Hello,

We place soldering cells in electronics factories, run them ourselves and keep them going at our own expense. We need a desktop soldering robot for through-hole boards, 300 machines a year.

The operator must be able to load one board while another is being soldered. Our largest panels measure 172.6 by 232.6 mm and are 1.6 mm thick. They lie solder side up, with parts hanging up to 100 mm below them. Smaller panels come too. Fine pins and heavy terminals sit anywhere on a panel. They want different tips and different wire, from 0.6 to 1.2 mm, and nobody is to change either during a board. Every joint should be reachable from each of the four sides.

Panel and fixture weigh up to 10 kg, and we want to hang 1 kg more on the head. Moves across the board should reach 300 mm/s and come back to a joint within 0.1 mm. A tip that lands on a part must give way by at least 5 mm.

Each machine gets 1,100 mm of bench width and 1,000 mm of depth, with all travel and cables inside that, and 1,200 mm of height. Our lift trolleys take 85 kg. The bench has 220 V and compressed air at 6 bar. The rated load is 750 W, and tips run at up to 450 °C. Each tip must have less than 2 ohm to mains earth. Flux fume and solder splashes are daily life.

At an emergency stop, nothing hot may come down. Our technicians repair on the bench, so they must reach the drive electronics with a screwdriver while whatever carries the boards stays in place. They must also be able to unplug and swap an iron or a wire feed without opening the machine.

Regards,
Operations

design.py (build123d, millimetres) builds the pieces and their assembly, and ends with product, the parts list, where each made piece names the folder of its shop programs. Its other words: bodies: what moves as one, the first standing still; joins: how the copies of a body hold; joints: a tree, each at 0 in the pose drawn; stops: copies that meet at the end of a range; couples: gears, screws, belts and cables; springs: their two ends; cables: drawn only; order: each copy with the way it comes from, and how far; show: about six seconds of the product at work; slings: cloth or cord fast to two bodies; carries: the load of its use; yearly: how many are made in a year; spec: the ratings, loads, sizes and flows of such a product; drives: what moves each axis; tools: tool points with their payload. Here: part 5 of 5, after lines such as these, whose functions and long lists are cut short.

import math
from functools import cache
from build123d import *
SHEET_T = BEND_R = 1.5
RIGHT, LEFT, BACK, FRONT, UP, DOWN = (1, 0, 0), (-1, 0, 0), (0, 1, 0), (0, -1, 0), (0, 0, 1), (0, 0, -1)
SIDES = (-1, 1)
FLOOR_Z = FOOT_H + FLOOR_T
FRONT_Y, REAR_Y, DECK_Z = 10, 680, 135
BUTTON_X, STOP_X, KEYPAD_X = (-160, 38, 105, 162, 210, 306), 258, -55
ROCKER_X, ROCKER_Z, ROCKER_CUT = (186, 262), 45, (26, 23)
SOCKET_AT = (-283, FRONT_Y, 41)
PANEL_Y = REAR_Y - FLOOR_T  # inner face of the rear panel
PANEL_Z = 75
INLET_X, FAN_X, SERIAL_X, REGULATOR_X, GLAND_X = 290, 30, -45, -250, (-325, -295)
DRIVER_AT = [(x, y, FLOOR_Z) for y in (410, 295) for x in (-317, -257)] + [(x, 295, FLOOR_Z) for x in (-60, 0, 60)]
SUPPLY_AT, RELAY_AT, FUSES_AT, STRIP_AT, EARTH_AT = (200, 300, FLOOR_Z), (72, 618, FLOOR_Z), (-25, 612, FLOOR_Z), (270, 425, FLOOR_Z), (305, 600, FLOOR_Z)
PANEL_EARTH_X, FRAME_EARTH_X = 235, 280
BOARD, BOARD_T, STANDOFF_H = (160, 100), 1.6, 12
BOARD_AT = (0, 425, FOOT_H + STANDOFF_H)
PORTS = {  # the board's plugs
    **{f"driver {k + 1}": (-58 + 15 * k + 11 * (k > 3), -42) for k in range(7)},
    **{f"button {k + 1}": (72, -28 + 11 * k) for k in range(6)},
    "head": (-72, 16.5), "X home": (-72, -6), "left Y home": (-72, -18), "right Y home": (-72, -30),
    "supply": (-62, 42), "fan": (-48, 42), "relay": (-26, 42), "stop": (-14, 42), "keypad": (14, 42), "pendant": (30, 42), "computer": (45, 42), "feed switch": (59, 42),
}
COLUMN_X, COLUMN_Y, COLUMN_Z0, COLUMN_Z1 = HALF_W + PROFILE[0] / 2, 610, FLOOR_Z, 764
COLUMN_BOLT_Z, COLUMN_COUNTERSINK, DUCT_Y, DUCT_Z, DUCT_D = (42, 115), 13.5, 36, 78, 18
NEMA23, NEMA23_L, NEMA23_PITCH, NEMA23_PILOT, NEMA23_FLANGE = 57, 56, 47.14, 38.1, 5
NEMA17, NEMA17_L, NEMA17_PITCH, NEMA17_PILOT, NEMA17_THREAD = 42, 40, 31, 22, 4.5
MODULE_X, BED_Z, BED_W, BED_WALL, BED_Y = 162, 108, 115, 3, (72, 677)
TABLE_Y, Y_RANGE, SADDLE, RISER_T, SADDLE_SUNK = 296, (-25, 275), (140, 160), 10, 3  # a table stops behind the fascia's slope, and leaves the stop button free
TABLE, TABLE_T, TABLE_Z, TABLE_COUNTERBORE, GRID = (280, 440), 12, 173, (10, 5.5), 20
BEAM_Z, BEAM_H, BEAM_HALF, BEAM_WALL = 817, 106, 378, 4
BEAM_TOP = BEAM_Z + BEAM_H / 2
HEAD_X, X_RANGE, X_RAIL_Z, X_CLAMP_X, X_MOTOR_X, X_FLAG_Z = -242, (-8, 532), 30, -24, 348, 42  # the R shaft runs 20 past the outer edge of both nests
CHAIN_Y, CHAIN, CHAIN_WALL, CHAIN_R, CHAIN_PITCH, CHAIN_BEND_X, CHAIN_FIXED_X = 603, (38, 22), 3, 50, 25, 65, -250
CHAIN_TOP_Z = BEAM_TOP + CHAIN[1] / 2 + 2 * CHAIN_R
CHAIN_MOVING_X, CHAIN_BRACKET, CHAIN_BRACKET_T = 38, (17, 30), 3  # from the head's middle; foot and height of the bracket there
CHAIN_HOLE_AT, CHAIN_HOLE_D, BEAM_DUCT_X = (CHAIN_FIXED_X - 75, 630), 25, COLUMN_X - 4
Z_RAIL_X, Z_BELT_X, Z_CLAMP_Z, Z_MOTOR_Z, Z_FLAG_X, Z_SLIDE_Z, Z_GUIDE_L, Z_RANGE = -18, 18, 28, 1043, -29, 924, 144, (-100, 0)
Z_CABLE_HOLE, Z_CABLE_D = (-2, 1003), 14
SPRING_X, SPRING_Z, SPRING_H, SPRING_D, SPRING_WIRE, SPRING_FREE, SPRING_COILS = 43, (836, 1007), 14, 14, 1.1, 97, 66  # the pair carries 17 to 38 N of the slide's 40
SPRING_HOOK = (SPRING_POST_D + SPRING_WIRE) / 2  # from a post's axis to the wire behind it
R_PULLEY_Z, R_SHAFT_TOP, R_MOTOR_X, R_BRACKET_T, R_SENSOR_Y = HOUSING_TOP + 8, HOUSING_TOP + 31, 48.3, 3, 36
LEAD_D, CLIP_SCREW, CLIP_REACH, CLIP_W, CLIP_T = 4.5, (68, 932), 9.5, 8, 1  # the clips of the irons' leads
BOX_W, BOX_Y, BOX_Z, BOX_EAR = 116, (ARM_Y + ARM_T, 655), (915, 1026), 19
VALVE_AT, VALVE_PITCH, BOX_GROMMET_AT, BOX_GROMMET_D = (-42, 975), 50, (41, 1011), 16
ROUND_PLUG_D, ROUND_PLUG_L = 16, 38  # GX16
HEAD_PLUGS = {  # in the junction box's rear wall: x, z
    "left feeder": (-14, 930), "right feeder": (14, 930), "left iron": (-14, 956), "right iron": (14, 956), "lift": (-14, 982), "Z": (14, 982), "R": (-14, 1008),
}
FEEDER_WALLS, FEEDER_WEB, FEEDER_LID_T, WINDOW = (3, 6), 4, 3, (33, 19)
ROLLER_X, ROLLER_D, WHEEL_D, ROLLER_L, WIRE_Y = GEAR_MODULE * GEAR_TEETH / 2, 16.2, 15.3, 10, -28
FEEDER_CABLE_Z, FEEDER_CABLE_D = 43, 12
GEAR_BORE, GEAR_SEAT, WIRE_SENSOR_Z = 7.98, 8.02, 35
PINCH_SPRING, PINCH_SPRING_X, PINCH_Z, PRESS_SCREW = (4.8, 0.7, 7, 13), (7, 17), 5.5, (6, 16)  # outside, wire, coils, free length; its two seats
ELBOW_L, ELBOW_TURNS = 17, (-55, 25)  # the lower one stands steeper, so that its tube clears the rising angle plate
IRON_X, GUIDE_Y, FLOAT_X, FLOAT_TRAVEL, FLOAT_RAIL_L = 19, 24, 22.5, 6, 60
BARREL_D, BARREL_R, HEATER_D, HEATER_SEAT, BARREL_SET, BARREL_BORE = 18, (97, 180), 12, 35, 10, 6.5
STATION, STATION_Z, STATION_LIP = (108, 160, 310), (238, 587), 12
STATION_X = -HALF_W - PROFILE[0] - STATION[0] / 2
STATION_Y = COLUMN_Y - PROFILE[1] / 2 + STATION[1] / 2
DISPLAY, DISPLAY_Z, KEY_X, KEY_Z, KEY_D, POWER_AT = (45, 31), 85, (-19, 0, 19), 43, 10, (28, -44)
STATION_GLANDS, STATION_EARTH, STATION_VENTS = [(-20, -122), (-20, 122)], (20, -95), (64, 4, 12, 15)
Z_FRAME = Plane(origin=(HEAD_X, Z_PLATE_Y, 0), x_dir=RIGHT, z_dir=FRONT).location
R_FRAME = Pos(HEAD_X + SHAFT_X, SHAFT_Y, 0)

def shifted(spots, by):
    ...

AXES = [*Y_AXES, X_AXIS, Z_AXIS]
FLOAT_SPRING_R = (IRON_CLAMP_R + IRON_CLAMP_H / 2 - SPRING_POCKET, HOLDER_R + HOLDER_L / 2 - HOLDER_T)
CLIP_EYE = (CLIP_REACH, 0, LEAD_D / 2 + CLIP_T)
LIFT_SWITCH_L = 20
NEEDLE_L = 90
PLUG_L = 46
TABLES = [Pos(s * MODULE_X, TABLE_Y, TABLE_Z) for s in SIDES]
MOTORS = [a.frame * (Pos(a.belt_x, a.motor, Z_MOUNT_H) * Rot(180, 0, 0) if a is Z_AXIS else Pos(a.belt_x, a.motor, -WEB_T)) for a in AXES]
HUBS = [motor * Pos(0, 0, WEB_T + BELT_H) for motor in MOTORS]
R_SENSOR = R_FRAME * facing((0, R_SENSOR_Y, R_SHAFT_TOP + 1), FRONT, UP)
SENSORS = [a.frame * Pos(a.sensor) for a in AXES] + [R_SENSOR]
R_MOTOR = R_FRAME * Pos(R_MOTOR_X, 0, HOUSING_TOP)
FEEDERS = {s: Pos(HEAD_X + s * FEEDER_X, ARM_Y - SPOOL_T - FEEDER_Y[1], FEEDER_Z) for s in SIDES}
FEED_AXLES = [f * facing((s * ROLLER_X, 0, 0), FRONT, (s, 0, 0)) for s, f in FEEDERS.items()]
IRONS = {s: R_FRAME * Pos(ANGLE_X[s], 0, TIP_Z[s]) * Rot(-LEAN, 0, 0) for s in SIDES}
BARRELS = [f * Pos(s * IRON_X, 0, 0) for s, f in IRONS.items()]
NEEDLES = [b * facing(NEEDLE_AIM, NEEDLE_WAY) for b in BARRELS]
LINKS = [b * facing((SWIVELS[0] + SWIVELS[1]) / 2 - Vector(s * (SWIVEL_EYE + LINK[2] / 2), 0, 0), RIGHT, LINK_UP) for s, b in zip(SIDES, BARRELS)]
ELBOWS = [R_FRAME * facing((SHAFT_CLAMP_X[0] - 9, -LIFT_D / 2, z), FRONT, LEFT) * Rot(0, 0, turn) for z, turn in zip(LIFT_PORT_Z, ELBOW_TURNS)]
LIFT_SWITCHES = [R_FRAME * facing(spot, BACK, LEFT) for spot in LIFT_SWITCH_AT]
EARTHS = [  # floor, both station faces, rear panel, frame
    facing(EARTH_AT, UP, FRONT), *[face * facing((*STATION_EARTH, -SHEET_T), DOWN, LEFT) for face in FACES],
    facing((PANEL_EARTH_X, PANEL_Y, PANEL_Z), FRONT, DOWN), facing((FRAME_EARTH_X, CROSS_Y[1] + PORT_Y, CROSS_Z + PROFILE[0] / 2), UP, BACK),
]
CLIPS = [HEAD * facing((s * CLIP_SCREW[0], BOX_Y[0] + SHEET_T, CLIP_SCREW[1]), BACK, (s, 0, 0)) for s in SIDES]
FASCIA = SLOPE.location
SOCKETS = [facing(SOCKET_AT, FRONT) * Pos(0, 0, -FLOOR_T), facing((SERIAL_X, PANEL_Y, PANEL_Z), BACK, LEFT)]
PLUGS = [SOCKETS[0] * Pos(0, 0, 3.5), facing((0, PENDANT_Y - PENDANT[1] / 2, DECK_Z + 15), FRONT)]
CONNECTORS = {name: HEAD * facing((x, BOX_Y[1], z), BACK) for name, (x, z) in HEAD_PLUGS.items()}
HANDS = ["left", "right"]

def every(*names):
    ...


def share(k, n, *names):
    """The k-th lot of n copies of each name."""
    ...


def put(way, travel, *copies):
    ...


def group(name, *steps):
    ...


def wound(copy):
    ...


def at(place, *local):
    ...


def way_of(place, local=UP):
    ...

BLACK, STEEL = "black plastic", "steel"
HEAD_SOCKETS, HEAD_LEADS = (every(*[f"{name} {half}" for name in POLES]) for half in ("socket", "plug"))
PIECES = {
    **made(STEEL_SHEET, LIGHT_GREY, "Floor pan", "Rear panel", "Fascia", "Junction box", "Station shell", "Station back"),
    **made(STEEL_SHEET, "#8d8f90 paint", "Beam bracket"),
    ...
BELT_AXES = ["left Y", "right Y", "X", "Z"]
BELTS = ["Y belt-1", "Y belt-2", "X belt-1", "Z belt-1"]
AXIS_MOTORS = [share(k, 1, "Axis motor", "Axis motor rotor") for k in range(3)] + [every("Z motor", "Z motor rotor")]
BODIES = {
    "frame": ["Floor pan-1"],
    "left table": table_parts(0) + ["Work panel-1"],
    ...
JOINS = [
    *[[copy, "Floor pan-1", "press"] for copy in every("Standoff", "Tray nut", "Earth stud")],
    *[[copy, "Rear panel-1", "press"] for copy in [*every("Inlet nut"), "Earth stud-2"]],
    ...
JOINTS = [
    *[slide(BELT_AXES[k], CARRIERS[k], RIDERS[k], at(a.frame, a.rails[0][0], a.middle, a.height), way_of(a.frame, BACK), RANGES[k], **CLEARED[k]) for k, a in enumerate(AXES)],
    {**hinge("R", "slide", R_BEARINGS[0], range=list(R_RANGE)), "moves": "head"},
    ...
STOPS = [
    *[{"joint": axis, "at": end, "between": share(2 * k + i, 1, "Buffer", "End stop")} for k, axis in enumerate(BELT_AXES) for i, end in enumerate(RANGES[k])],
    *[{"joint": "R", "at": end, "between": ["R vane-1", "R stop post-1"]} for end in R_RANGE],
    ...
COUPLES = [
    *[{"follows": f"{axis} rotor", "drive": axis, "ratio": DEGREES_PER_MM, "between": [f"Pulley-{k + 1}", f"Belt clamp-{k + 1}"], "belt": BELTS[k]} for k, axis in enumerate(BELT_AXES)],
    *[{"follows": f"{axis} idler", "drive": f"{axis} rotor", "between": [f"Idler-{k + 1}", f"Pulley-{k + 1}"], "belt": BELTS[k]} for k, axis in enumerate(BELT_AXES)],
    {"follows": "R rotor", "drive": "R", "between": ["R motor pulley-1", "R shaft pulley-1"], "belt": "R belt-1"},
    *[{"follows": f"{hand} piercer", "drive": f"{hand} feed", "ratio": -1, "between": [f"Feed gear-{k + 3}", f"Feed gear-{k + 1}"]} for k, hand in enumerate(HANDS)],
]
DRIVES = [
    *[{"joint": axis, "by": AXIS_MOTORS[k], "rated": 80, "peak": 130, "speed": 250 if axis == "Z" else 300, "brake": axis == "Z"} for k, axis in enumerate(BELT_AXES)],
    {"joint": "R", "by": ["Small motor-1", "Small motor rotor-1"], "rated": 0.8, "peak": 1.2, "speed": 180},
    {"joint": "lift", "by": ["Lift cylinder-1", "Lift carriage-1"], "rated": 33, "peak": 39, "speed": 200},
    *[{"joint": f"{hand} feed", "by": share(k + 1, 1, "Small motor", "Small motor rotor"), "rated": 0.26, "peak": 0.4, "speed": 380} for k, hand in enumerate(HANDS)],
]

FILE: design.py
SPRINGS = [
    *[{"copy": f"Balance spring-{k + 1}", "from": ["slide", at(Z_FRAME, s * SPRING_X, SPRING_Z[0] - SPRING_HOOK, SPRING_H)], "to": ["carriage", at(Z_FRAME, s * SPRING_X, SPRING_Z[1] + SPRING_HOOK, SPRING_H)]} for k, s in enumerate(SIDES)],
    *[{"copy": f"Iron spring-{k + 1}", "from": [f"{HANDS[k]} iron", at(IRONS[s], s * FLOAT_X, GUIDE_Y, FLOAT_SPRING_R[0])], "to": [on, at(IRONS[s], s * FLOAT_X, GUIDE_Y, FLOAT_SPRING_R[1])]} for k, (s, on) in enumerate(zip(SIDES, ("lift", "head")))],
    *[{"copy": f"Pinch spring-{k + 1}", **{end: [body, at(FEED_AXLES[k], x, 0, FEEDER_WEB + PINCH_Z)] for end, body, x in zip(("from", "to"), (f"{hand} pinch", "carriage"), PINCH_SPRING_X)}} for k, hand in enumerate(HANDS)],
]


def laid(body, d, *corners):
    """Straight runs through corners, with bends of 3.6 diameters where there is room."""
    corners = [Vector(corner) for corner in corners]
    legs = [b - a for a, b in zip(corners, corners[1:])]
    stations = [(corners[0], legs[0])]
    for k, (before, after) in enumerate(zip(legs, legs[1:])):
        room = min(before.length * (0.95 if k == 0 else 0.49), after.length * (0.95 if k == len(legs) - 2 else 0.49))
        back = min(3.6 * d * math.tan(math.radians(before.get_angle(after)) / 2) + 1, room)
        stations += [(corners[k + 1] - before.normalized() * back, before), (corners[k + 1] + after.normalized() * back, after)]
    return [(body, spot, way) for spot, way in [*stations, (corners[-1], legs[-1])]]


def hung(body, *spots):
    """A free loop through spots."""
    return [(body, Vector(spot), None) for spot in spots]


def cable(d, *parts, finish="black rubber"):
    stations = [station for part in parts for station in part]
    through = []
    for k, (body, spot, way) in enumerate(stations):
        way = way or (stations[k + 1][1] - spot).normalized() + (spot - stations[k - 1][1]).normalized()
        through.append([body, [round(u, 1) for u in spot], [round(u, 3) for u in way.normalized()]])
    return {"d": d, "finish": finish, "through": through}


def fixed(d, *corners, body="frame", finish="black rubber"):
    return cable(d, laid(body, d, *corners), finish=finish)


def two_wires(*corners, body="frame", apart=RIGHT):
    return [fixed(1.5, *shifted(corners, Vector(apart) * s), body=body, finish=finish) for s, finish in zip(SIDES, ("red plastic", BLACK))]


EARTH_WIRE = "#9bb22a plastic"
LANE_Z, WHITE, GREY = 62, "white plastic", "grey plastic"  # the lane runs over the electrics and under the cross members
DUCT = COLUMN_Y + DUCT_Y


def earth_wire(k, *corners):
    """To the lug of the k-th earth."""
    return fixed(2.5, *corners, at(EARTHS[k], 34, 0, 2.8), at(EARTHS[k], 14, 0, 2.8), finish=EARTH_WIRE)


def port(name):
    x, y = PORTS[name]
    return [(BOARD_AT[0] + x, BOARD_AT[1] + y, z) for z in (BOARD_AT[2] + BOARD_T + 5, LANE_Z)]


def driver(k, y):
    return [(DRIVER_AT[k][0] + 22, DRIVER_AT[k][1] + y, z) for z in (FLOOR_Z + 20, LANE_Z)]


def supply(y):
    return [(SUPPLY_AT[0] + 100, SUPPLY_AT[1] + y, z) for z in (FLOOR_Z + 18, LANE_Z)]


def fuse(k):
    return [(FUSES_AT[0] - 38.5 + 11 * k, FUSES_AT[1] - 16, z) for z in (FLOOR_Z + 14, LANE_Z)]


def relay(x, y):
    return [(RELAY_AT[0] + x, RELAY_AT[1] + y, z) for z in (FLOOR_Z + 32, LANE_Z + 22)]


def strip(s, y):
    return [(STRIP_AT[0] + s * x, STRIP_AT[1] + y, FLOOR_Z + 14.5) for x in (4, 45)]


def socket_back(name, x=0, z=0):
    """From inside the junction box to a socket's solder cups."""
    return [at(Pos(x, 0, z) * CONNECTORS[name], 0, 0, depth) for depth in (-36, -11)]

def from_plug(name, x, z):
    """Out of a plug, and round to run forward at (x, z) from the head's middle."""
    turn = ROUND_PLUG_L + 22
    return [at(CONNECTORS[name], 0, 0, ROUND_PLUG_L), at(CONNECTORS[name], 0, 0, turn), (HEAD_X + x, BOX_Y[1] + turn, z)]


def behind_fascia(x, depth):
    return [(x, 125, LANE_Z), at(FASCIA, x, 0, -depth - 24), at(FASCIA, x, 0, -depth)]


def up_column(s, k):
    """The k-th place of seven in the duct, from the base into the beam."""
    a, b = (0, 0) if k == 6 else (5 * math.cos(k * math.pi / 3), 5 * math.sin(k * math.pi / 3))
    x = s * (COLUMN_X + 3) + a
    return [(s * 250, DUCT - 60 + b, LANE_Z), (s * 305, DUCT + b, DUCT_Z - s * a), (x, DUCT + b, DUCT_Z - s * a), (x, DUCT + b, 600), (s * BEAM_DUCT_X + a, DUCT + b, 700), (s * BEAM_DUCT_X + a, DUCT + b, COLUMN_Z1 + 24)]


def through_carrier(d, k, lead, tail):
    """The k-th place of eight in the carrier."""
    y, out = CHAIN_Y - 12 + 8 * (k // 2), 3 - 6 * (k % 2)
    r, middle = CHAIN_R + out, CHAIN_TOP_Z - CHAIN_R
    bend = [("frame", Vector(CHAIN_BEND_X + r * math.sin(a), y, middle - r * math.cos(a)), Vector(math.cos(a), 0, math.sin(a))) for a in (math.radians(45 * n) for n in range(5))]
    return laid("frame", d, *lead, (CHAIN_FIXED_X - 18, y, middle - r), (CHAIN_FIXED_X + 20, y, middle - r)) + bend + laid("carriage", d, (HEAD_X + CHAIN_MOVING_X + 5, y, middle + r), (HEAD_X + CHAIN_MOVING_X - 24, y, middle + r), *tail)


def to_head(d, k, lead, tail, finish="black rubber"):
    x, y = CHAIN_HOLE_AT[0] + 3 - 6 * (k % 2), CHAIN_HOLE_AT[1] - 6 + 5 * (k // 2)
    return cable(d, through_carrier(d, k, [*lead, *up_column(-1, k), (x, y, BEAM_TOP - 35), (x, y, BEAM_TOP + 9)], tail), finish=finish)


def on_head(*spots):
    return shifted(spots, (HEAD_X, 0, 0))


def through_z_plate(name, x):
    """From a plug back through the junction box and the back plate."""
    u, z = BOX_GROMMET_AT[0] + x, BOX_GROMMET_AT[1]
    return from_plug(name, u, z) + on_head((u, 625, z), *[(Z_CABLE_HOLE[0] + x, y, Z_CABLE_HOLE[1]) for y in (570, 488)])


def under_cover(s, z):
    """From the junction box, between back plate and feeder."""
    return on_head((s * 30, 585, z + 30), (s * 40, 585, z), (s * 64, 560, z), (s * 64, 470 - 20 * s, z), (s * 64, 451 - 21 * s, 840))


def iron_lead(k):
    """From its plug along the junction box, through its clip, and on between back plate and feeder."""
    s, (x, y, z) = SIDES[k], at(CLIPS[k], *CLIP_EYE)
    name, side = f"{HANDS[k]} iron", s * (BOX_W / 2 + 5)
    level = HEAD_PLUGS[name][1]
    return laid("carriage", LEAD_D, *from_plug(name, side, level), *on_head((side, 592, level)), (x, y, level), (x, y, z - 20), *on_head((s * 65, y - 14, 892)), *under_cover(s, 892)[3:])


def end_of(body, place, *heights):
    return laid(body, 0, *[at(place, 0, 0, z) for z in heights])


def station_cables(k):
    inside = lambda *spots: shifted(spots, (STATION_X, STATION_Y, STATION_Z[k]))
    (x, low), (_, high), face, terminal = *STATION_GLANDS, -STATION[1] / 2, SHEET_T + 18 - STATION[0] / 2
    mains = [*strip(-1, 15 + 10 * k), (STRIP_AT[0] - 50, 568 + 8 * k, 30), (-240, 568 + 8 * k, 30), (GLAND_X[k], 615, PANEL_Z), (GLAND_X[k], 760 + 12 * k, PANEL_Z), (STATION_X - x, 790 + 12 * k, 190)]
    rising = [[(-356, 740, 168), (-335, 700, 229), (-340, 690, 409), (-343, 690, 734)], [(-375, 730, 540), (-372, 690, 734)]][k]
    lead = inside((10, face + 70, DISPLAY_Z - 6), (10, 42, DISPLAY_Z - 6), (-x, 42, low), (-x, 140, low)) + rising + [(rising[-1][0], 685, BEAM_TOP + 25), (-305, 655 - 6 * k, BEAM_TOP + 16)]
    return [
        fixed(6, *mains, *inside((-x, 150 + 12 * k, high), (-x, 20, high), (POWER_AT[0], 20, POWER_AT[1]), (POWER_AT[0], face + 17, POWER_AT[1]))),
        fixed(4, *inside((POWER_AT[0], face + 17, POWER_AT[1] - 6), (POWER_AT[0], -35, POWER_AT[1] - 6), (10, -35, -101), (terminal, -35, -101))),
        fixed(4, *inside((terminal, 20, -101), (0, 20, -101), (0, 20, DISPLAY_Z), (0, face + 70, DISPLAY_Z))),
        earth_wire(k + 1, *inside((-x, STATION[1] / 2 - 8, high - 2), (-x, 45, high - 2), (38, 30, 60), (38, 0, -80), (-10, -55, -85))),
        earth_wire(k + 1, *inside((terminal, -48, -101), (-15, -48, -101))),
        *[wire for key in KEY_X for wire in two_wires(*inside((key, face + 16, KEY_Z), (key, face + 32, KEY_Z), (key / 2, face + 32, DISPLAY_Z - 15)))],
        earth_wire(k + 1, *inside((-x, STATION[1] / 2 - 8, low + 2), (-x, 45, low + 2), (-10, -20, -112), (-20, -55, -105))),  # the lead's earth core
        cable(LEAD_D, through_carrier(LEAD_D, 6 + k, lead, socket_back(f"{HANDS[k]} iron"))),
    ]


def feeder_cables(k):
    s = SIDES[k]
    inside = lambda *spots: [at(FEEDERS[s], *spot) for spot in spots]
    way_in = lambda x, z: from_plug(f"{HANDS[k]} feeder", s * 56 + x, z) + on_head((s * 56 + x, 574, z)) + inside((x, 72, FEEDER_CABLE_Z), (x, 24, FEEDER_CABLE_Z))
    return [
        fixed(4, *way_in(-s * 2.2, 908), *inside((-s * ROLLER_X, 20, NEMA17 / 2)), body="carriage"),
        fixed(3, *way_in(s * 2.2, 908), *inside((0, 12, WIRE_SENSOR_Z), (0, -FEEDER_WEB, WIRE_SENSOR_Z)), body="carriage", finish=GREY),
    ]


def lift_switch_wires(k):
    """A twin flex from the lift's plug, which hangs beside the air tubes."""
    up, ahead = 3 * k, 530 - 4 * k
    way = (laid("carriage", 3, *from_plug("lift", -63, 975 + up), *on_head((-63, 640, 975 + up), (-66, 590, 910 + up), (-60, ahead, 910 + up), (-60, ahead, 780)))
           + hung("head", *shifted([(-296, 532, 640), (-290, 518, 570), (-288, 496, 590), (-290, 478, 672), (-293, 464, 690)], (3 - up, 0, 0)), *[(-286, 462, 620)][k:])
           + laid("head", 0, *[at(LIFT_SWITCHES[k], 0, LIFT_SWITCH_L + out, 2) for out in (10, 0)]))
    return [cable(1.5, [(body, spot + Vector(RIGHT) * 0.75 * s, along) for body, spot, along in way], finish=finish) for s, finish in zip(SIDES, (GREY, BLACK))]


def outlet(s):
    return laid("carriage", 0, at(FEEDERS[s], 0, WIRE_Y, -12), at(FEEDERS[s], 0, WIRE_Y, -62))


VALVE_FACE = (HEAD_X + VALVE_AT[0], BOX_Y[1] - SHEET_T - 30, VALVE_AT[1])
AIR_LOOPS = [  # behind the head, and to the elbows over the angle plate's highest place
    [(-304, 530, 690), (-302, 534, 620), (-300, 514, 585), (-302, 490, 615), (-306, 470, 668), (-308, 435, 690), (-306, 402, 660), (-304, 404, 615)],
    [(-316, 522, 690), (-322, 530, 620), (-322, 512, 578), (-322, 490, 612), (-326, 466, 655), (-338, 438, 654), (-334, 419, 634)],
]

# Supply rails; all but the free loops:
#   220 V 6 A: inlet with fuse, mains switch, terminal strip; from there the power supply and, each through its own switch, both heater supplies.
#   24 V 14.6 A, power supply: control board (2 x 1.3 mm2, its own fuse) and fan; through the stop relay's contacts the fuse block (2 x 2.5 mm2).
#     From the fuse block a lead of 2 x 0.75 mm2 to each of the seven drivers (fuse 4 A), and one to the Z brake (0.2 A, fuse 1 A), which so shuts whenever the drives are cut.
#   48 V 2.1 A, each heater supply: its controller, and from that its heater. The lead has five cores: heater 2 x 0.5 mm2 (0.45 V lost), the thermocouple's pair, and earth.
#   5 V 1 A, converter on the board: controller, keypad, pendant, and the drivers' step and direction inputs.
# Drivers, four cores to each motor: 1 left feed, 2 right feed, 3 R (1.5 A), 4 Z (the brake's pair runs in its cable), 5 left Y, 6 right Y, 7 X (2.8 A).
# Inputs of the board: X and Y home sensors by their own cables; Z and R home, both wire sensors and both lift switches by the head's signal cable (ten cores); six buttons, feed switch, stop.
# Outputs of the board: stop relay and air valve (by the signal cable); the stop button lies in series with both coils. RS232 to pendant and computer.
# The carrier's cables are soldered to seven keyed sockets in the junction box's rear wall, among which the signal cable fans out; each unit plugs in from outside:
#   each feeder 7 poles (motor 4, wire sensor 3), each iron 5, Z 9 (motor 4, brake 2, home 3), R 7 of 8 (motor 4, home 3), lift 3 (up, down, 0 V).
# Earth: inlet, floor stud, terminal strip; from there rear panel, frame, and in their mains cables the power supply and both stations (face and supply).
#   From each station's stud, the fifth core of the iron's lead goes to the heater's steel sleeve, which holds the tip: 0.4 ohm from tip to inlet.
# Air, 5 bar: regulator, valve, both ends of the lift cylinder. Without current the valve raises the left iron; Z goes down only once a lift switch confirms the stroke.
# What hangs between carriage and head has slack for the whole of Z and R together.
CABLES = [
    fixed(6, (INLET_X + 8, PANEL_Y - 48.5, PANEL_Z), (INLET_X + 8, 595, PANEL_Z), (336, 560, 32), (336, 130, 32), (ROCKER_X[1] + 6, 85, ROCKER_Z), (ROCKER_X[1] + 6, FRONT_Y + 24, ROCKER_Z)),
    fixed(6, (ROCKER_X[1] - 6, FRONT_Y + 24, ROCKER_Z), (ROCKER_X[1] - 6, 100, ROCKER_Z), (326, 145, 36.5), (326, STRIP_AT[1] - 25, 36.5), strip(1, -25)[0]),
    earth_wire(0, (INLET_X - 8, PANEL_Y - 48.5, PANEL_Z), (INLET_X - 8, 605, PANEL_Z), (INLET_X - 8, 545, 30)),
    earth_wire(0, *strip(1, 25), (315, 530, 30)),
    earth_wire(3, *strip(1, 15), (320, 520, 45), (250, 590, 40), (PANEL_EARTH_X, 645, 35)),
    earth_wire(4, *strip(1, 5), (322, 500, 50), (FRAME_EARTH_X - 15, 600, 55)),
    fixed(6, *strip(-1, 5), (STRIP_AT[0] - 45, 375, LANE_Z), *supply(48)[::-1]),
    fixed(5, *supply(-10), *port("supply")[::-1]),
    fixed(7, *supply(15), (RELAY_AT[0] + 50, 440, LANE_Z), (RELAY_AT[0] + 50, 605, LANE_Z), *relay(8, 14)[::-1]),
    *two_wires(*port("relay"), (RELAY_AT[0], 586, LANE_Z), *relay(0, -14)[::-1]),
    fixed(7, *relay(-8, 14), *shifted([(44, 16, LANE_Z + 22 - FLOOR_Z), (44, 16, 26)], FUSES_AT)),
    *[fixed(4.5, *fuse(k + 1), (FUSES_AT[0] - 38 + 11 * k, 540, LANE_Z), *driver(k, 32)[::-1]) for k in range(7)],
    fixed(3, *fuse(0), (FUSES_AT[0] - 60, 550, LANE_Z), *driver(3, 16)[::-1]),  # the brake's pair joins the Z motor's cable
    *[fixed(3, *port(f"driver {k + 1}"), (DRIVER_AT[k][0] + 44, 355, LANE_Z), *driver(k, -24)[::-1], finish=GREY) for k in range(7)],
    *[wire for k, x in enumerate(BUTTON_X) for wire in two_wires(*port(f"button {k + 1}"), *behind_fascia(x, 30))],
    *two_wires(*port("stop"), *behind_fascia(STOP_X, 36)),
    fixed(4, *port("keypad"), *behind_fascia(KEYPAD_X, 18), finish=GREY),
    *two_wires(*port("feed switch"), (ROCKER_X[0], 125, LANE_Z), (ROCKER_X[0], 70, ROCKER_Z), (ROCKER_X[0], FRONT_Y + 24, ROCKER_Z)),
    fixed(4, *port("pendant"), (SOCKET_AT[0], 125, LANE_Z), at(SOCKETS[0], 0, 0, -55), at(SOCKETS[0], 0, 0, -10), finish=GREY),
    fixed(4, *port("computer"), (SERIAL_X, 580, LANE_Z), at(SOCKETS[1], 0, 0, -50), at(SOCKETS[1], 0, 0, -10), finish=GREY),
    *two_wires(*port("fan"), (FAN_X, 580, LANE_Z), (FAN_X, 620, PANEL_Z), (FAN_X, PANEL_Y - 20, PANEL_Z)),
    *[fixed(4.5, *driver(4 + k, 4), (at(MOTORS[k])[0], 440, LANE_Z), at(MOTORS[k], 0, -75, -48), at(MOTORS[k], 0, -NEMA23 / 2, -48)) for k in range(2)],
    *[fixed(3, *port(f"{BELT_AXES[k]} home"), at(SENSORS[k], 0, 0, LANE_Z - BED_Z), at(SENSORS[k]), finish=GREY) for k in range(2)],
    fixed(4.5, *driver(6, 4), (324, 420, LANE_Z), (324, 570, LANE_Z), (324, DUCT, DUCT_Z), *up_column(1, 6)[2:-1], (BEAM_DUCT_X, DUCT, COLUMN_Z1 + 8), (X_MOTOR_X + 14, DUCT, BEAM_Z - NEMA23 / 2)),
    fixed(3, *port("X home"), (-100, 560, LANE_Z), *up_column(-1, 6), at(SENSORS[2], 0, 0, -34), at(SENSORS[2]), finish=GREY),
    *[to_head(d, k, [*driver(k, 4), (-270 + 14 * k, 470, LANE_Z)], socket_back(name)) for k, (name, d) in enumerate((("left feeder", 4.5), ("right feeder", 4.5), ("R", 4.5), ("Z", 5.5)))],
    to_head(5, 4, [*port("head"), (-110, 560, LANE_Z)], socket_back("lift"), GREY),
    *[fixed(2.5, *socket_back("lift", 0, 4 * s)[::-1], *socket_back(name, 0, 4), body="carriage", finish=GREY) for name, s in (("Z", 1), ("R", 1), ("left feeder", -1), ("right feeder", -1))],
    cable(4, through_carrier(4, 5, [(REGULATOR_X, PANEL_Y - 8.5, PANEL_Z), (REGULATOR_X, 635, PANEL_Z), *up_column(-1, 5)[1:], (*CHAIN_HOLE_AT, BEAM_TOP - 35), (*CHAIN_HOLE_AT, BEAM_TOP + 9)],
                             shifted([(30, -28, 10), (0, -28, 10), (0, 0, 10)], VALVE_FACE)), finish=WHITE),
    *station_cables(0), *station_cables(1), *feeder_cables(0), *feeder_cables(1),
    *two_wires(*socket_back("lift", -4)[::-1], *shifted([(0, -14, 16), (0, 0, 16)], VALVE_FACE), body="carriage", apart=UP),
    fixed(3, *from_plug("Z", BOX_GROMMET_AT[0], BOX_GROMMET_AT[1] + 5), *on_head((BOX_GROMMET_AT[0], 625, BOX_GROMMET_AT[1] + 5)), at(SENSORS[3], 0, 0, -40), at(SENSORS[3]), body="carriage", finish=GREY),
    fixed(5.5, *through_z_plate("Z", 3), *on_head((Z_BELT_X, 458, 992), (Z_BELT_X, 458, Z_MOTOR_Z - NEMA23 / 2)), body="carriage"),
    cable(4, laid("carriage", 4, *shifted(through_z_plate("R", -2.5), (0, 0, 2)), *on_head((-22, 470, 1030), (-22, 465, 1062), (-22, 420, 1062))),
          laid("slide", 4, *on_head((-12, 408, 985), (-4, 408, 930)), at(R_MOTOR, -8, -32, -50), at(R_MOTOR, 0, -10, -58), at(R_MOTOR, 0, -10, -NEMA17_L))),
    cable(3, laid("carriage", 3, *shifted(through_z_plate("R", -2.5), (0, 0, -2)), *on_head((-34, 478, 1025), (-34, 476, 1066), (-40, 425, 1066))),
          laid("slide", 3, *on_head((-46, 440, 1000), (-46, 470, 996)), at(R_FRAME, -16, R_SENSOR_Y + 20, R_SHAFT_TOP + 12), at(R_SENSOR, 0, 0, -16), at(R_SENSOR)), finish=GREY),
    # the irons' leads, the lift's air tubes and switch leads, the wire tubes and the pendant's cord
    cable(LEAD_D, iron_lead(0), hung("carriage", (-314, 490, 735)), hung("head", (-312, 522, 640), (-306, 534, 520), (-314, 538, 452), (-334, 534, 470)),
          hung("left iron", (-338, 528, 560), (-339, 508, 606), (-339, 484, 596)), end_of("left iron", BARRELS[0], 200, BARREL_R[0] + HEATER_SEAT)),
    cable(LEAD_D, iron_lead(1), hung("carriage", (-158, 412, 749), (-134, 460, 679)), hung("right iron", (-151, 532, 627), (-207, 542, 596), (-236, 498, 602)),
          end_of("right iron", BARRELS[1], 194, BARREL_R[0] + HEATER_SEAT)),
    *[cable(4, laid("carriage", 4, *shifted([(8 * k - 4, 0, -10), (8 * k - 4, -26, -10)], VALVE_FACE), *under_cover(-1, 902 + 5 * k)[1:3], *on_head((-68, 520 - 8 * k, 902 + 5 * k), (-66, 520 - 8 * k, 780))),
            hung("head", *loop), laid("head", 0, at(ELBOWS[k], ELBOW_L + 2, 0, 12), at(ELBOWS[k], ELBOW_L - 10, 0, 12)), finish=WHITE)
      for k, loop in enumerate(AIR_LOOPS)],
    *lift_switch_wires(0), *lift_switch_wires(1),
    cable(3, outlet(-1), hung("carriage", (-343, 470, 758), (-308, 472, 712)), hung("head", (-278, 480, 690), (-274, 496, 674), (-299, 494, 661), (-342, 455, 655), (-364, 400, 635), (-366, 355, 606)),
          hung("left iron", (-358, 332, 546), (-346, 350, 482)), end_of("left iron", NEEDLES[0], NEEDLE_L + 8, 73), finish=WHITE),
    cable(3, outlet(1), hung("carriage", (-128, 462, 733), (-109, 445, 654), (-77, 425, 572)), hung("right iron", (-61, 405, 513), (-84, 390, 495), (-147, 375, 515), (-200, 362, 533), (-233, 358, 515)),
          end_of("right iron", NEEDLES[1], NEEDLE_L + 14, 73), finish=WHITE),
    cable(6, end_of("frame", PLUGS[1], PLUG_L, PLUG_L + 6), hung("frame", (7, 12, 128), (13, -8, 96), (19, -10, 40), (4, 4, 6), (-60, 28, 3), (-170, 22, 3), (-225, -25, 4), (-250, -68, 16), (-275, -68, 34)), end_of("frame", PLUGS[0], PLUG_L + 8, PLUG_L)),
]


def idler_steps(k):
    out, along = way_of(AXES[k].frame), way_of(AXES[k].frame, BACK)
    inward = [-u for u in out]
    rings = [share(2 * k + i, 1, "Idler bearing inner ring", "Idler bearing outer ring") for i in range(2)]
    return [
        group(f"idler wheel {k + 1}", f"Idler-{k + 1}", put(inward, 10, rings[0]), put(out, 20, f"Idler spacer-{k + 1}"), put(out, 10, rings[1])),
        group(f"idler {k + 1}", f"Idler fork-{k + 1}", put(along, 30, f"@idler wheel {k + 1}"), put(along, 30, share(k, 2, "Idler shim")), put(out, 30, f"Idler pin-{k + 1}")),
    ]


def motor_steps(k):
    """The pulley goes on at the bench, and later through the pilot's hole."""
    return {"group": f"motor {k + 1}", "steps": [{"put": AXIS_MOTORS[k]}, put(way_of(HUBS[k]), 30, f"Pulley-{k + 1}"),
                                                 *[put(way_of(HUBS[k], way), 10, copy) for way, copy in zip((LEFT, FRONT), share(k, 2, "Pulley set screw"))]]}


def drive_steps(k):
    """Idler and belt, once the motor and the anchor of the tension screw are in place; the belt's ends are shut in their clamp before anything covers it."""
    frame, n = AXES[k].frame, k + 1
    out, along, back = way_of(frame), way_of(frame, BACK), way_of(frame, FRONT)
    return [
        put(back, 30, f"Tension screw-{n}"), put(along, 20, f"Tension nut-{n}"), *idler_steps(k), put(along, 20, f"@idler {n}"),
        put(out, 30, share(k, 2, "End stop")), put(out, 30, share(k, 4, "End stop screw")),
        group(f"clamp {n}", f"Belt clamp-{n}", put(back, 10, f"Buffer-{2 * n - 1}"), put(along, 10, f"Buffer-{2 * n}")),
        put(out, 30, f"@clamp {n}"), wound(BELTS[k]), put(out, 20, f"Belt keeper-{n}"), put(out, 15, f"Keeper screw-{n}"),
    ]


def stop_steps(k):
    out = way_of(AXES[k].frame)
    return [put(out, 15, f"Sensor grommet-{k + 1}"), put(out, 30, f"Home sensor-{k + 1}"), put(out, 15, share(k, 2, "Sensor screw"))]


def rider_steps(k, plate, name):
    frame = AXES[k].frame * AXES[k].flag
    return group(name, plate, put(way_of(frame, FRONT), 20, f"Home flag-{k + 1}"), put(way_of(frame, FRONT), 15, share(k, 2, "Flag screw")))


def y_module_steps(k):
    return group(f"Y module {k + 1}", f"Y bed-{k + 1}", put(UP, 40, f"Y rail-{k + 1}"), put(UP, 30, share(k, 8, "Y rail screw")), put(FRONT, 300, share(k, 2, "Y rail block")), *stop_steps(k),
                 motor_steps(k), put(DOWN, 40, f"@motor {k + 1}"), put(DOWN, 60, share(k, 4, "Motor screw")),
                 put(UP, 40, share(k, 2, "Y end block")), put(DOWN, 20, share(k, 4, "End block screw")), *drive_steps(k))


def feeder_steps(k):
    s, n = SIDES[k], k + 1
    rings = [share(2 * k + i, 1, "Feed bearing inner ring", "Feed bearing outer ring") for i in range(2)]
    return group(f"feeder {n}", f"{HANDS[k].title()} feeder body-1",
                 put(BACK, 60, share(n, 1, "Small motor", "Small motor rotor")), put(FRONT, 50, share(k, 4, "Feed motor screw")),
                 group(f"roller {n}", f"Feed roller-{n}", put(BACK, 10, f"Feed gear-{n}")), put(FRONT, 30, f"@roller {n}"), put(UP, 70, f"Roller set screw-{n}"),
                 group(f"wheel {n}", f"Piercing wheel-{n}", put(BACK, 20, f"Feed gear-{k + 3}")),
                 group(f"piercer {n}", f"Pressure block-{n}", put(FRONT, 15, rings[0]), put(FRONT, 10, rings[1]), put(FRONT, 15, f"@wheel {n}")),
                 {"put": [f"@piercer {n}"], "path": [[1.8 * s, 0, 0], [0, -50, 0]]}, put(FRONT, 50, share(k, 2, "Pressure block screw")), put((s, 0, 0), 20, f"Pinch spring-{n}"),
                 put((s, 0, 0), 20, f"Pressure screw-{n}"), put(FRONT, 50, f"Wire sensor-{n}"), put(FRONT, 50, share(k, 2, "Wire sensor screw")), put(UP, 100, f"Feeder window-{n}"),
                 put(DOWN, 10, f"Feeder lid-{2 * k + 1}"), put(DOWN, 15, share(2 * k, 2, "Lid screw")), put(DOWN, 30, f"Outlet guide-{n}"), put(BACK, 10, f"Tube set screw-{n}"),
                 put(UP, 10, f"Feeder lid-{2 * k + 2}"), put(UP, 15, share(2 * k + 1, 2, "Lid screw")), put(UP, 15, f"Inlet guide-{n}"),
                 put(BACK, 10, f"Spool plate-{n}"), put(BACK, 20, share(k, 2, "Feeder screw"), f"Feeder grommet-{n}"), put(FRONT, 10, f"Spool spindle-{n}"), put(BACK, 20, f"Spindle screw-{n}"),
                 put(FRONT, 10, f"Spool washer-{n}"), put(FRONT, 15, f"Spool washer screw-{n}"))


def iron_steps(k):
    n, out, inward, barrel = k + 1, (SIDES[k], 0, 0), (-SIDES[k], 0, 0), BARRELS[k]
    up, down = way_of(barrel), way_of(barrel, DOWN)
    return group(f"iron {n}", f"Iron holder-{n}",
                 group(f"float {n}", f"Float rail-{n}", put(down, 40, f"Float rail block-{n}")), put(out, 30, f"@float {n}"), put(out, 30, f"Float rail screw-{3 * k + 3}"),
                 {**put(out, 30, share(k, 3, "Float rail screw")[:2]), "aside": {f"Float rail block-{n}": [round(31 * u, 2) for u in up]}},
                 put(out, 30, f"Iron clamp-{n}"), put(out, 25, share(k, 4, "Iron clamp screw")), put(down, 30, f"Float stop screw-{n}"), put(out, 30, f"Iron spring-{n}"), put(up, 50, f"Spring guide screw-{n}"),
                 group(f"barrel {n}", f"{HANDS[k].title()} iron barrel-1", put(up, 15, f"Lead grommet-{n}"), put(down, 40, f"Heater-{n}"), put(way_of(barrel, FRONT), 10, f"Heater set screw-{n}"), put(down, 25, f"Tip-{n}")),
                 put(down, 100, f"@barrel {n}"), put(down, 50, f"Needle rod-{n}"), put(out, 20, f"Pinch screw-{n}"),
                 put(down, 20, f"Swivel pin-{2 * k + 1}"), put(out, 10, f"Swivel set screw-{2 * k + 1}"), put(inward, 15, f"Needle link-{n}"), put(out, 15, f"Swivel pin-{2 * k + 2}"),
                 put(way_of(LINKS[k], RIGHT), 10, share(k, 2, "Link lock screw"), f"Middle link screw-{n}"), put(way_of(NEEDLES[k]), 80, f"Wire needle-{n}"), put(out, 10, f"Swivel set screw-{2 * k + 2}"))


def earth_steps(k):
    return [put(way_of(EARTHS[k]), 12, share(k, 1, name)) for name in ("Earth lock washer", "Earth lug")] + [put(way_of(EARTHS[k]), 12, f"Earth nut-{k + 1}" if k < 4 else "Earth screw-1")]


def shell_steps(k):
    return group(f"shell {k + 1}", f"Station shell-{k + 1}", put(BACK, 6, share(2 * k, 3, "Station nut")), put(FRONT, 6, share(2 * k + 1, 3, "Station nut")))


def station_steps(k):
    n = k + 1
    return [
        shell_steps(2 * k), shell_steps(2 * k + 1), put(LEFT, 30, f"@shell {2 * n}"), put(LEFT, 20, share(k, 4, "Station hanger screw")),
        group(f"station half {n}", f"@shell {2 * n - 1}", put(RIGHT, 60, f"Heater supply-{n}"), put(LEFT, 10, share(n, 4, "Supply screw"))),
        group(f"station face {n}", f"Station face-{n}", put(FRONT, 15, f"Face earth stud-{n}"), *earth_steps(n), put(FRONT, 80, share(k, 1, "Heater controller", "Station switch"), share(k, 3, "Station key"))),
        group(f"station back {n}", f"Station back-{n}", put(BACK, 15, share(n, 2, "Gland")), put(FRONT, 15, share(n, 2, "Gland nut"))),
        put(LEFT, 30, f"@station half {n}"), put(FRONT, 80, f"@station face {n}"), put(FRONT, 10, share(k, 6, "Station screw")),
        put(BACK, 20, f"@station back {n}"), put(BACK, 10, share(k + 2, 6, "Station screw")), put(DOWN, 10, share(k, 4, "Station foot")),
    ]


OUT_OF_FASCIA, INTO_FASCIA = way_of(FASCIA), way_of(FASCIA, DOWN)
ORDER = [
    {"put": ["Floor pan-1"]}, put(DOWN, 20, every("Standoff", "Tray nut", "Foot", "Earth stud")), put(UP, 20, every("Foot nut")), *earth_steps(0),
    put(UP, 70, every("Stepper driver", "Stop relay", "Fuse block", "Power supply", "Control board", "Terminal strip")), put(UP, 40, every("Tray screw", "Board screw")), put(DOWN, 10, share(0, 4, "Supply screw")),
    put(FRONT, 30, every("Feed switch", "Feed switch rocker")), put(FRONT, 30, every("Mains switch", "Mains switch rocker")), put(BACK, 20, "Serial socket-1"), put(FRONT, 10, share(0, 2, "Socket screw")),
    put(LEFT, 20, "Cheek-1"), put(RIGHT, 20, "Cheek-2"), put(DOWN, 15, every("Floor screw")), put(RIGHT, 15, "Duct grommet-1"), put(LEFT, 15, "Duct grommet-2"),
    put(UP, 70, every("Cross member")), put(LEFT, 30, share(0, 4, "Cross member screw")), put(RIGHT, 30, share(1, 4, "Cross member screw")), *earth_steps(4),
    group("rear panel", "Rear panel-1", put(FRONT, 6, every("Inlet nut")), put(BACK, 15, "Earth stud-2"), *earth_steps(3),
          put(BACK, 60, every("Mains inlet", "Air regulator"), share(0, 2, "Gland")), put(FRONT, 20, "Fan-1", "Serial socket-2", share(0, 2, "Gland nut"), every("Regulator screw")),
          put(BACK, 15, every("Inlet screw", "Fan screw"), share(1, 2, "Socket screw"))),
    put(BACK, 70, "@rear panel"), put(BACK, 15, every("Panel screw")),
    y_module_steps(0), y_module_steps(1), put(UP, 100, "@Y module 1", "@Y module 2"), put(UP, 40, every("Bed screw")), put(UP, 60, every("Left deck", "Middle deck", "Right deck")), put(UP, 10, every("Deck screw")),
    group("fascia", "Fascia-1", put(OUT_OF_FASCIA, 45, every("Push button", "Emergency stop button")), put(INTO_FASCIA, 40, every("Button nut", "Stop button nut")),
          put(OUT_OF_FASCIA, 25, every("Keypad case", "Keypad face", "Keypad keys", "Keypad display"))),
    put(FRONT, 80, "@fascia"), put(LEFT, 15, share(0, 5, "Skin screw")), put(RIGHT, 15, share(1, 5, "Skin screw")),
    rider_steps(0, "Saddle-1", "saddle 1"), rider_steps(1, "Saddle-2", "saddle 2"), put(UP, 40, "@saddle 1", "@saddle 2"), put(UP, 40, every("Saddle screw"), share(0, 4, "Belt clamp screw")),
    put(UP, 40, every("Y cover")), put(UP, 15, every("Y cover screw")), put(FRONT, 10, "Y end cap-1", "Y end cap-3"), put(BACK, 10, "Y end cap-2", "Y end cap-4"),
    put(FRONT, 15, share(0, 4, "End cap screw", "Small end cap screw")), put(BACK, 15, share(1, 4, "End cap screw", "Small end cap screw")),
    put(UP, 40, every("Pendant case", "Pendant screen", "Pendant keys")), put(FRONT, 10, share(0, 2, "Pendant plug")),
    put(UP, 20, every("Table")), put(UP, 25, every("Table screw")), put(UP, 20, every("Post", "Support post")), put(UP, 25, every("Post screw")),
    put(LEFT, 20, "Column-1"), put(LEFT, 45, share(0, 4, "Column screw")), put(RIGHT, 20, "Column-2"), put(RIGHT, 45, share(1, 4, "Column screw")),
    group("beam", "Beam-1", put(DOWN, 10, share(0, 2, "Beam grommet")), put(UP, 10, "Carrier grommet-1"), put(FRONT, 40, every("X rail")), put(FRONT, 40, every("X rail screw")), put(LEFT, 250, every("X rail block")), *stop_steps(2)), put(UP, 20, "@beam"), put(UP, 120, every("Beam screw")),
    motor_steps(2), put(BACK, 90, "@motor 3"), put(BACK, 70, share(2, 4, "Motor screw")), put(LEFT, 10, "Beam end plate-1"), put(LEFT, 20, share(0, 3, "End plate screw")), *drive_steps(2),
    put(RIGHT, 10, "Beam end plate-2"), put(RIGHT, 20, share(1, 3, "End plate screw")), put(UP, 10, "Beam bracket-1"), put(UP, 10, share(0, 2, "Beam top screw")),
    rider_steps(2, "X carriage-1", "carriage"), put(FRONT, 40, "@carriage"), put(FRONT, 30, share(0, 16, "Block screw"), share(2, 2, "Belt clamp screw")), put(FRONT, 30, "Beam strip-1"), put(FRONT, 15, every("Strip screw")),
    group("Z plate", "Z plate-1", put(FRONT, 20, "Z rail-1", "Z foot-1", share(1, 2, "Spring post")), put(FRONT, 25, every("Z rail screw")), put(BACK, 20, every("Z foot screw")), put(UP, 250, every("Z rail block")), *stop_steps(3),
          put(BACK, 15, "Z grommet-1", every("Feeder arm")), put(BACK, 20, every("Arm screw"))),
    put(FRONT, 30, "@Z plate"), put(FRONT, 30, every("Z plate screw")),

    motor_steps(3), group("Z drive", "Z motor mount-1", put(FRONT, 40, "@motor 4")), put(FRONT, 20, "@Z drive"), put(FRONT, 110, every("Z motor screw")), *drive_steps(3),
    rider_steps(3, "Z slide-1", "slide plate"), group("slide", "@slide plate", put(BACK, 15, share(0, 2, "Spring post"))), put(FRONT, 40, "@slide"), put(FRONT, 30, share(2, 8, "Block screw"), share(3, 2, "Belt clamp screw")),
    put(LEFT, 20, "Balance spring-1"), put(RIGHT, 20, "Balance spring-2"),
    group("spindle", "R housing-1", put(UP, 100, share(0, 1, "R bearing inner ring", "R bearing outer ring")), put(UP, 100, "R spacer-1"), put(UP, 20, share(1, 1, "R bearing inner ring", "R bearing outer ring")),
          put(DOWN, 130, "R shaft-1"), put(UP, 40, "R shim-1"), put(UP, 40, "R lock nut-1")),
    put(FRONT, 20, "@spindle"), put(FRONT, 20, every("Housing screw")),
    group("R drive", "R motor bracket-1", put(DOWN, 40, "Small motor-1", "Small motor rotor-1"), put(UP, 15, every("R motor screw")), put(UP, 30, "R motor pulley-1"), put(LEFT, 10, "R motor set screw-1")),
    {"put": ["@R drive"], "path": [[0, 0, 33], [0, -90, 0]]}, put(UP, 15, every("R bracket screw", "R stop post")),
    {"put": ["R shaft pulley-1"], "path": [[0, 0, 30], [0, -70, 0]]}, put(LEFT, 15, "R shaft set screw-1"), wound("R belt-1"),
    put(UP, 20, "Home sensor-5"), put(FRONT, 15, share(4, 2, "Sensor screw")), put(UP, 10, "Vane spacer-1"), put(FRONT, 40, "R vane-1"), put(UP, 20, "Vane screw-1", "Vane drive screw-1"),
    put(DOWN, 90, "Head floor-1"), put(DOWN, 12, every("Head floor screw")),
    group("cover", "Head cover-1", put(UP, 10, "Head lid-1")), put(FRONT, 160, "@cover"), put(LEFT, 15, share(0, 3, "Cover screw")), put(RIGHT, 15, share(1, 3, "Cover screw")),
    feeder_steps(0), feeder_steps(1), put(FRONT, 30, "@feeder 1", "@feeder 2"), put(BACK, 20, every("Spool plate screw")),
    put(UP, 20, "Cable carrier-1"), put(UP, 40, share(1, 2, "Beam top screw")),
    group("junction box", "Junction box-1", put(BACK, 15, every("Box nut", "Box grommet"), HEAD_SOCKETS), put(FRONT, 15, every("Socket nut")),
          put(FRONT, 110, "Air valve-1", "Carrier bracket-1"), put(FRONT, 40, every("Valve screw")), put(BACK, 10, every("Carrier bracket screw"))), put(UP, 130, "@junction box"),
    put(BACK, 10, every("Box screw with thread lock", "Lead clip")), put(BACK, 10, every("Clip screw"), HEAD_LEADS), put(RIGHT, 10, every("Carrier screw")),
    iron_steps(0), iron_steps(1),
    *[group(f"angle plate {k + 1}", f"Angle plate-{k + 1}", put(RIGHT, 15, share(k, 2, "Angle plate dowel"))) for k in range(2)],
    group("left hanger", "@angle plate 1", put(RIGHT, 10, "Lift cylinder-1", "Lift carriage-1"), put(LEFT, 20, share(0, 2, "Angle plate screw")), put(FRONT, 10, every("Air elbow")),
          put(BACK, 10, every("Lift switch")), put(BACK, 10, every("Lift switch screw"))),
    group("right hanger", "Hanger-1", put(LEFT, 10, "@angle plate 2"), put(LEFT, 20, share(1, 2, "Angle plate screw")), put(RIGHT, 10, "@iron 2"), put(LEFT, 20, "Tilt lock screw-3", "Tilt lock knob-1")),
    group("left side", "@left hanger", put(LEFT, 10, "@iron 1"), put(RIGHT, 20, share(0, 2, "Tilt lock screw"))),
    group("head", "Shaft clamp-1", put(LEFT, 30, every("Hanger dowel")), put(UP, 10, "Cable guide-1"), put(UP, 10, every("Cable guide screw")), put(RIGHT, 40, "@right hanger"), put(LEFT, 30, "@left side"), put(RIGHT, 45, every("Hanger screw"))),
    put(DOWN, 40, "@head"), put(LEFT, 15, "Head set screw-1"), put(BACK, 35, every("Shaft clamp screw")),
    *station_steps(0), *station_steps(1), put(UP, 10, "Work panel-1"),
]

SHOW = [
    {"move": {"X": 90, "left Y": 90}, "seconds": 1},
    {"move": {"Z": -60}, "seconds": 0.6},
    {"move": {"left feed": 180}, "seconds": 0.5},
    {"move": {"Z": -40, "lift": 50, "R": 90, "X": 80}, "seconds": 0.9},
    {"move": {"Z": -84}, "seconds": 0.5},
    {"move": {"right feed": -180}, "seconds": 0.5},
    {"move": {"Z": 0, "R": 0}, "seconds": 0.6},
    {"move": {"X": 440, "left Y": Y_RANGE[0], "right Y": 150, "lift": 0}, "seconds": 1.4},
    {"move": {"X": 0, "left Y": 0, "right Y": 0}, "seconds": 1.6},
]

product = {
    "name": "Desktop soldering robot",
    "yearly": 300,
    "pieces": PIECES,
    "bodies": BODIES,
    "joins": JOINS,
    "joints": JOINTS,
    "stops": STOPS,
    "couples": COUPLES,
    "drives": DRIVES,
    "springs": SPRINGS,
    "slings": [["Cable carrier-1", "frame", "carriage"]],  # a chain of hinged links, which never comes taut
    "cables": CABLES,
    "tools": [{"on": f"Table-{k + 1}", "at": at(table, 0, 0, TABLE_T), "payload_kg": 10} for k, table in enumerate(TABLES)] + [{"on": "Tip-2", "at": at(BARRELS[1]), "payload_kg": 1}],
    "carries": [{"on": [copy], "newtons": 100} for copy in every("Table")],
    "order": ORDER,
    "show": SHOW,
    "spec": {
        "grams": 68000,
        "volts": 220,
        "watts": 750,
        "hot": {"Tip-1": 450, "Tip-2": 450, "Heater-1": 380, "Heater-2": 380},  # only a heater's nose is so hot: its thin steel sleeve cools toward the barrel
    },
}
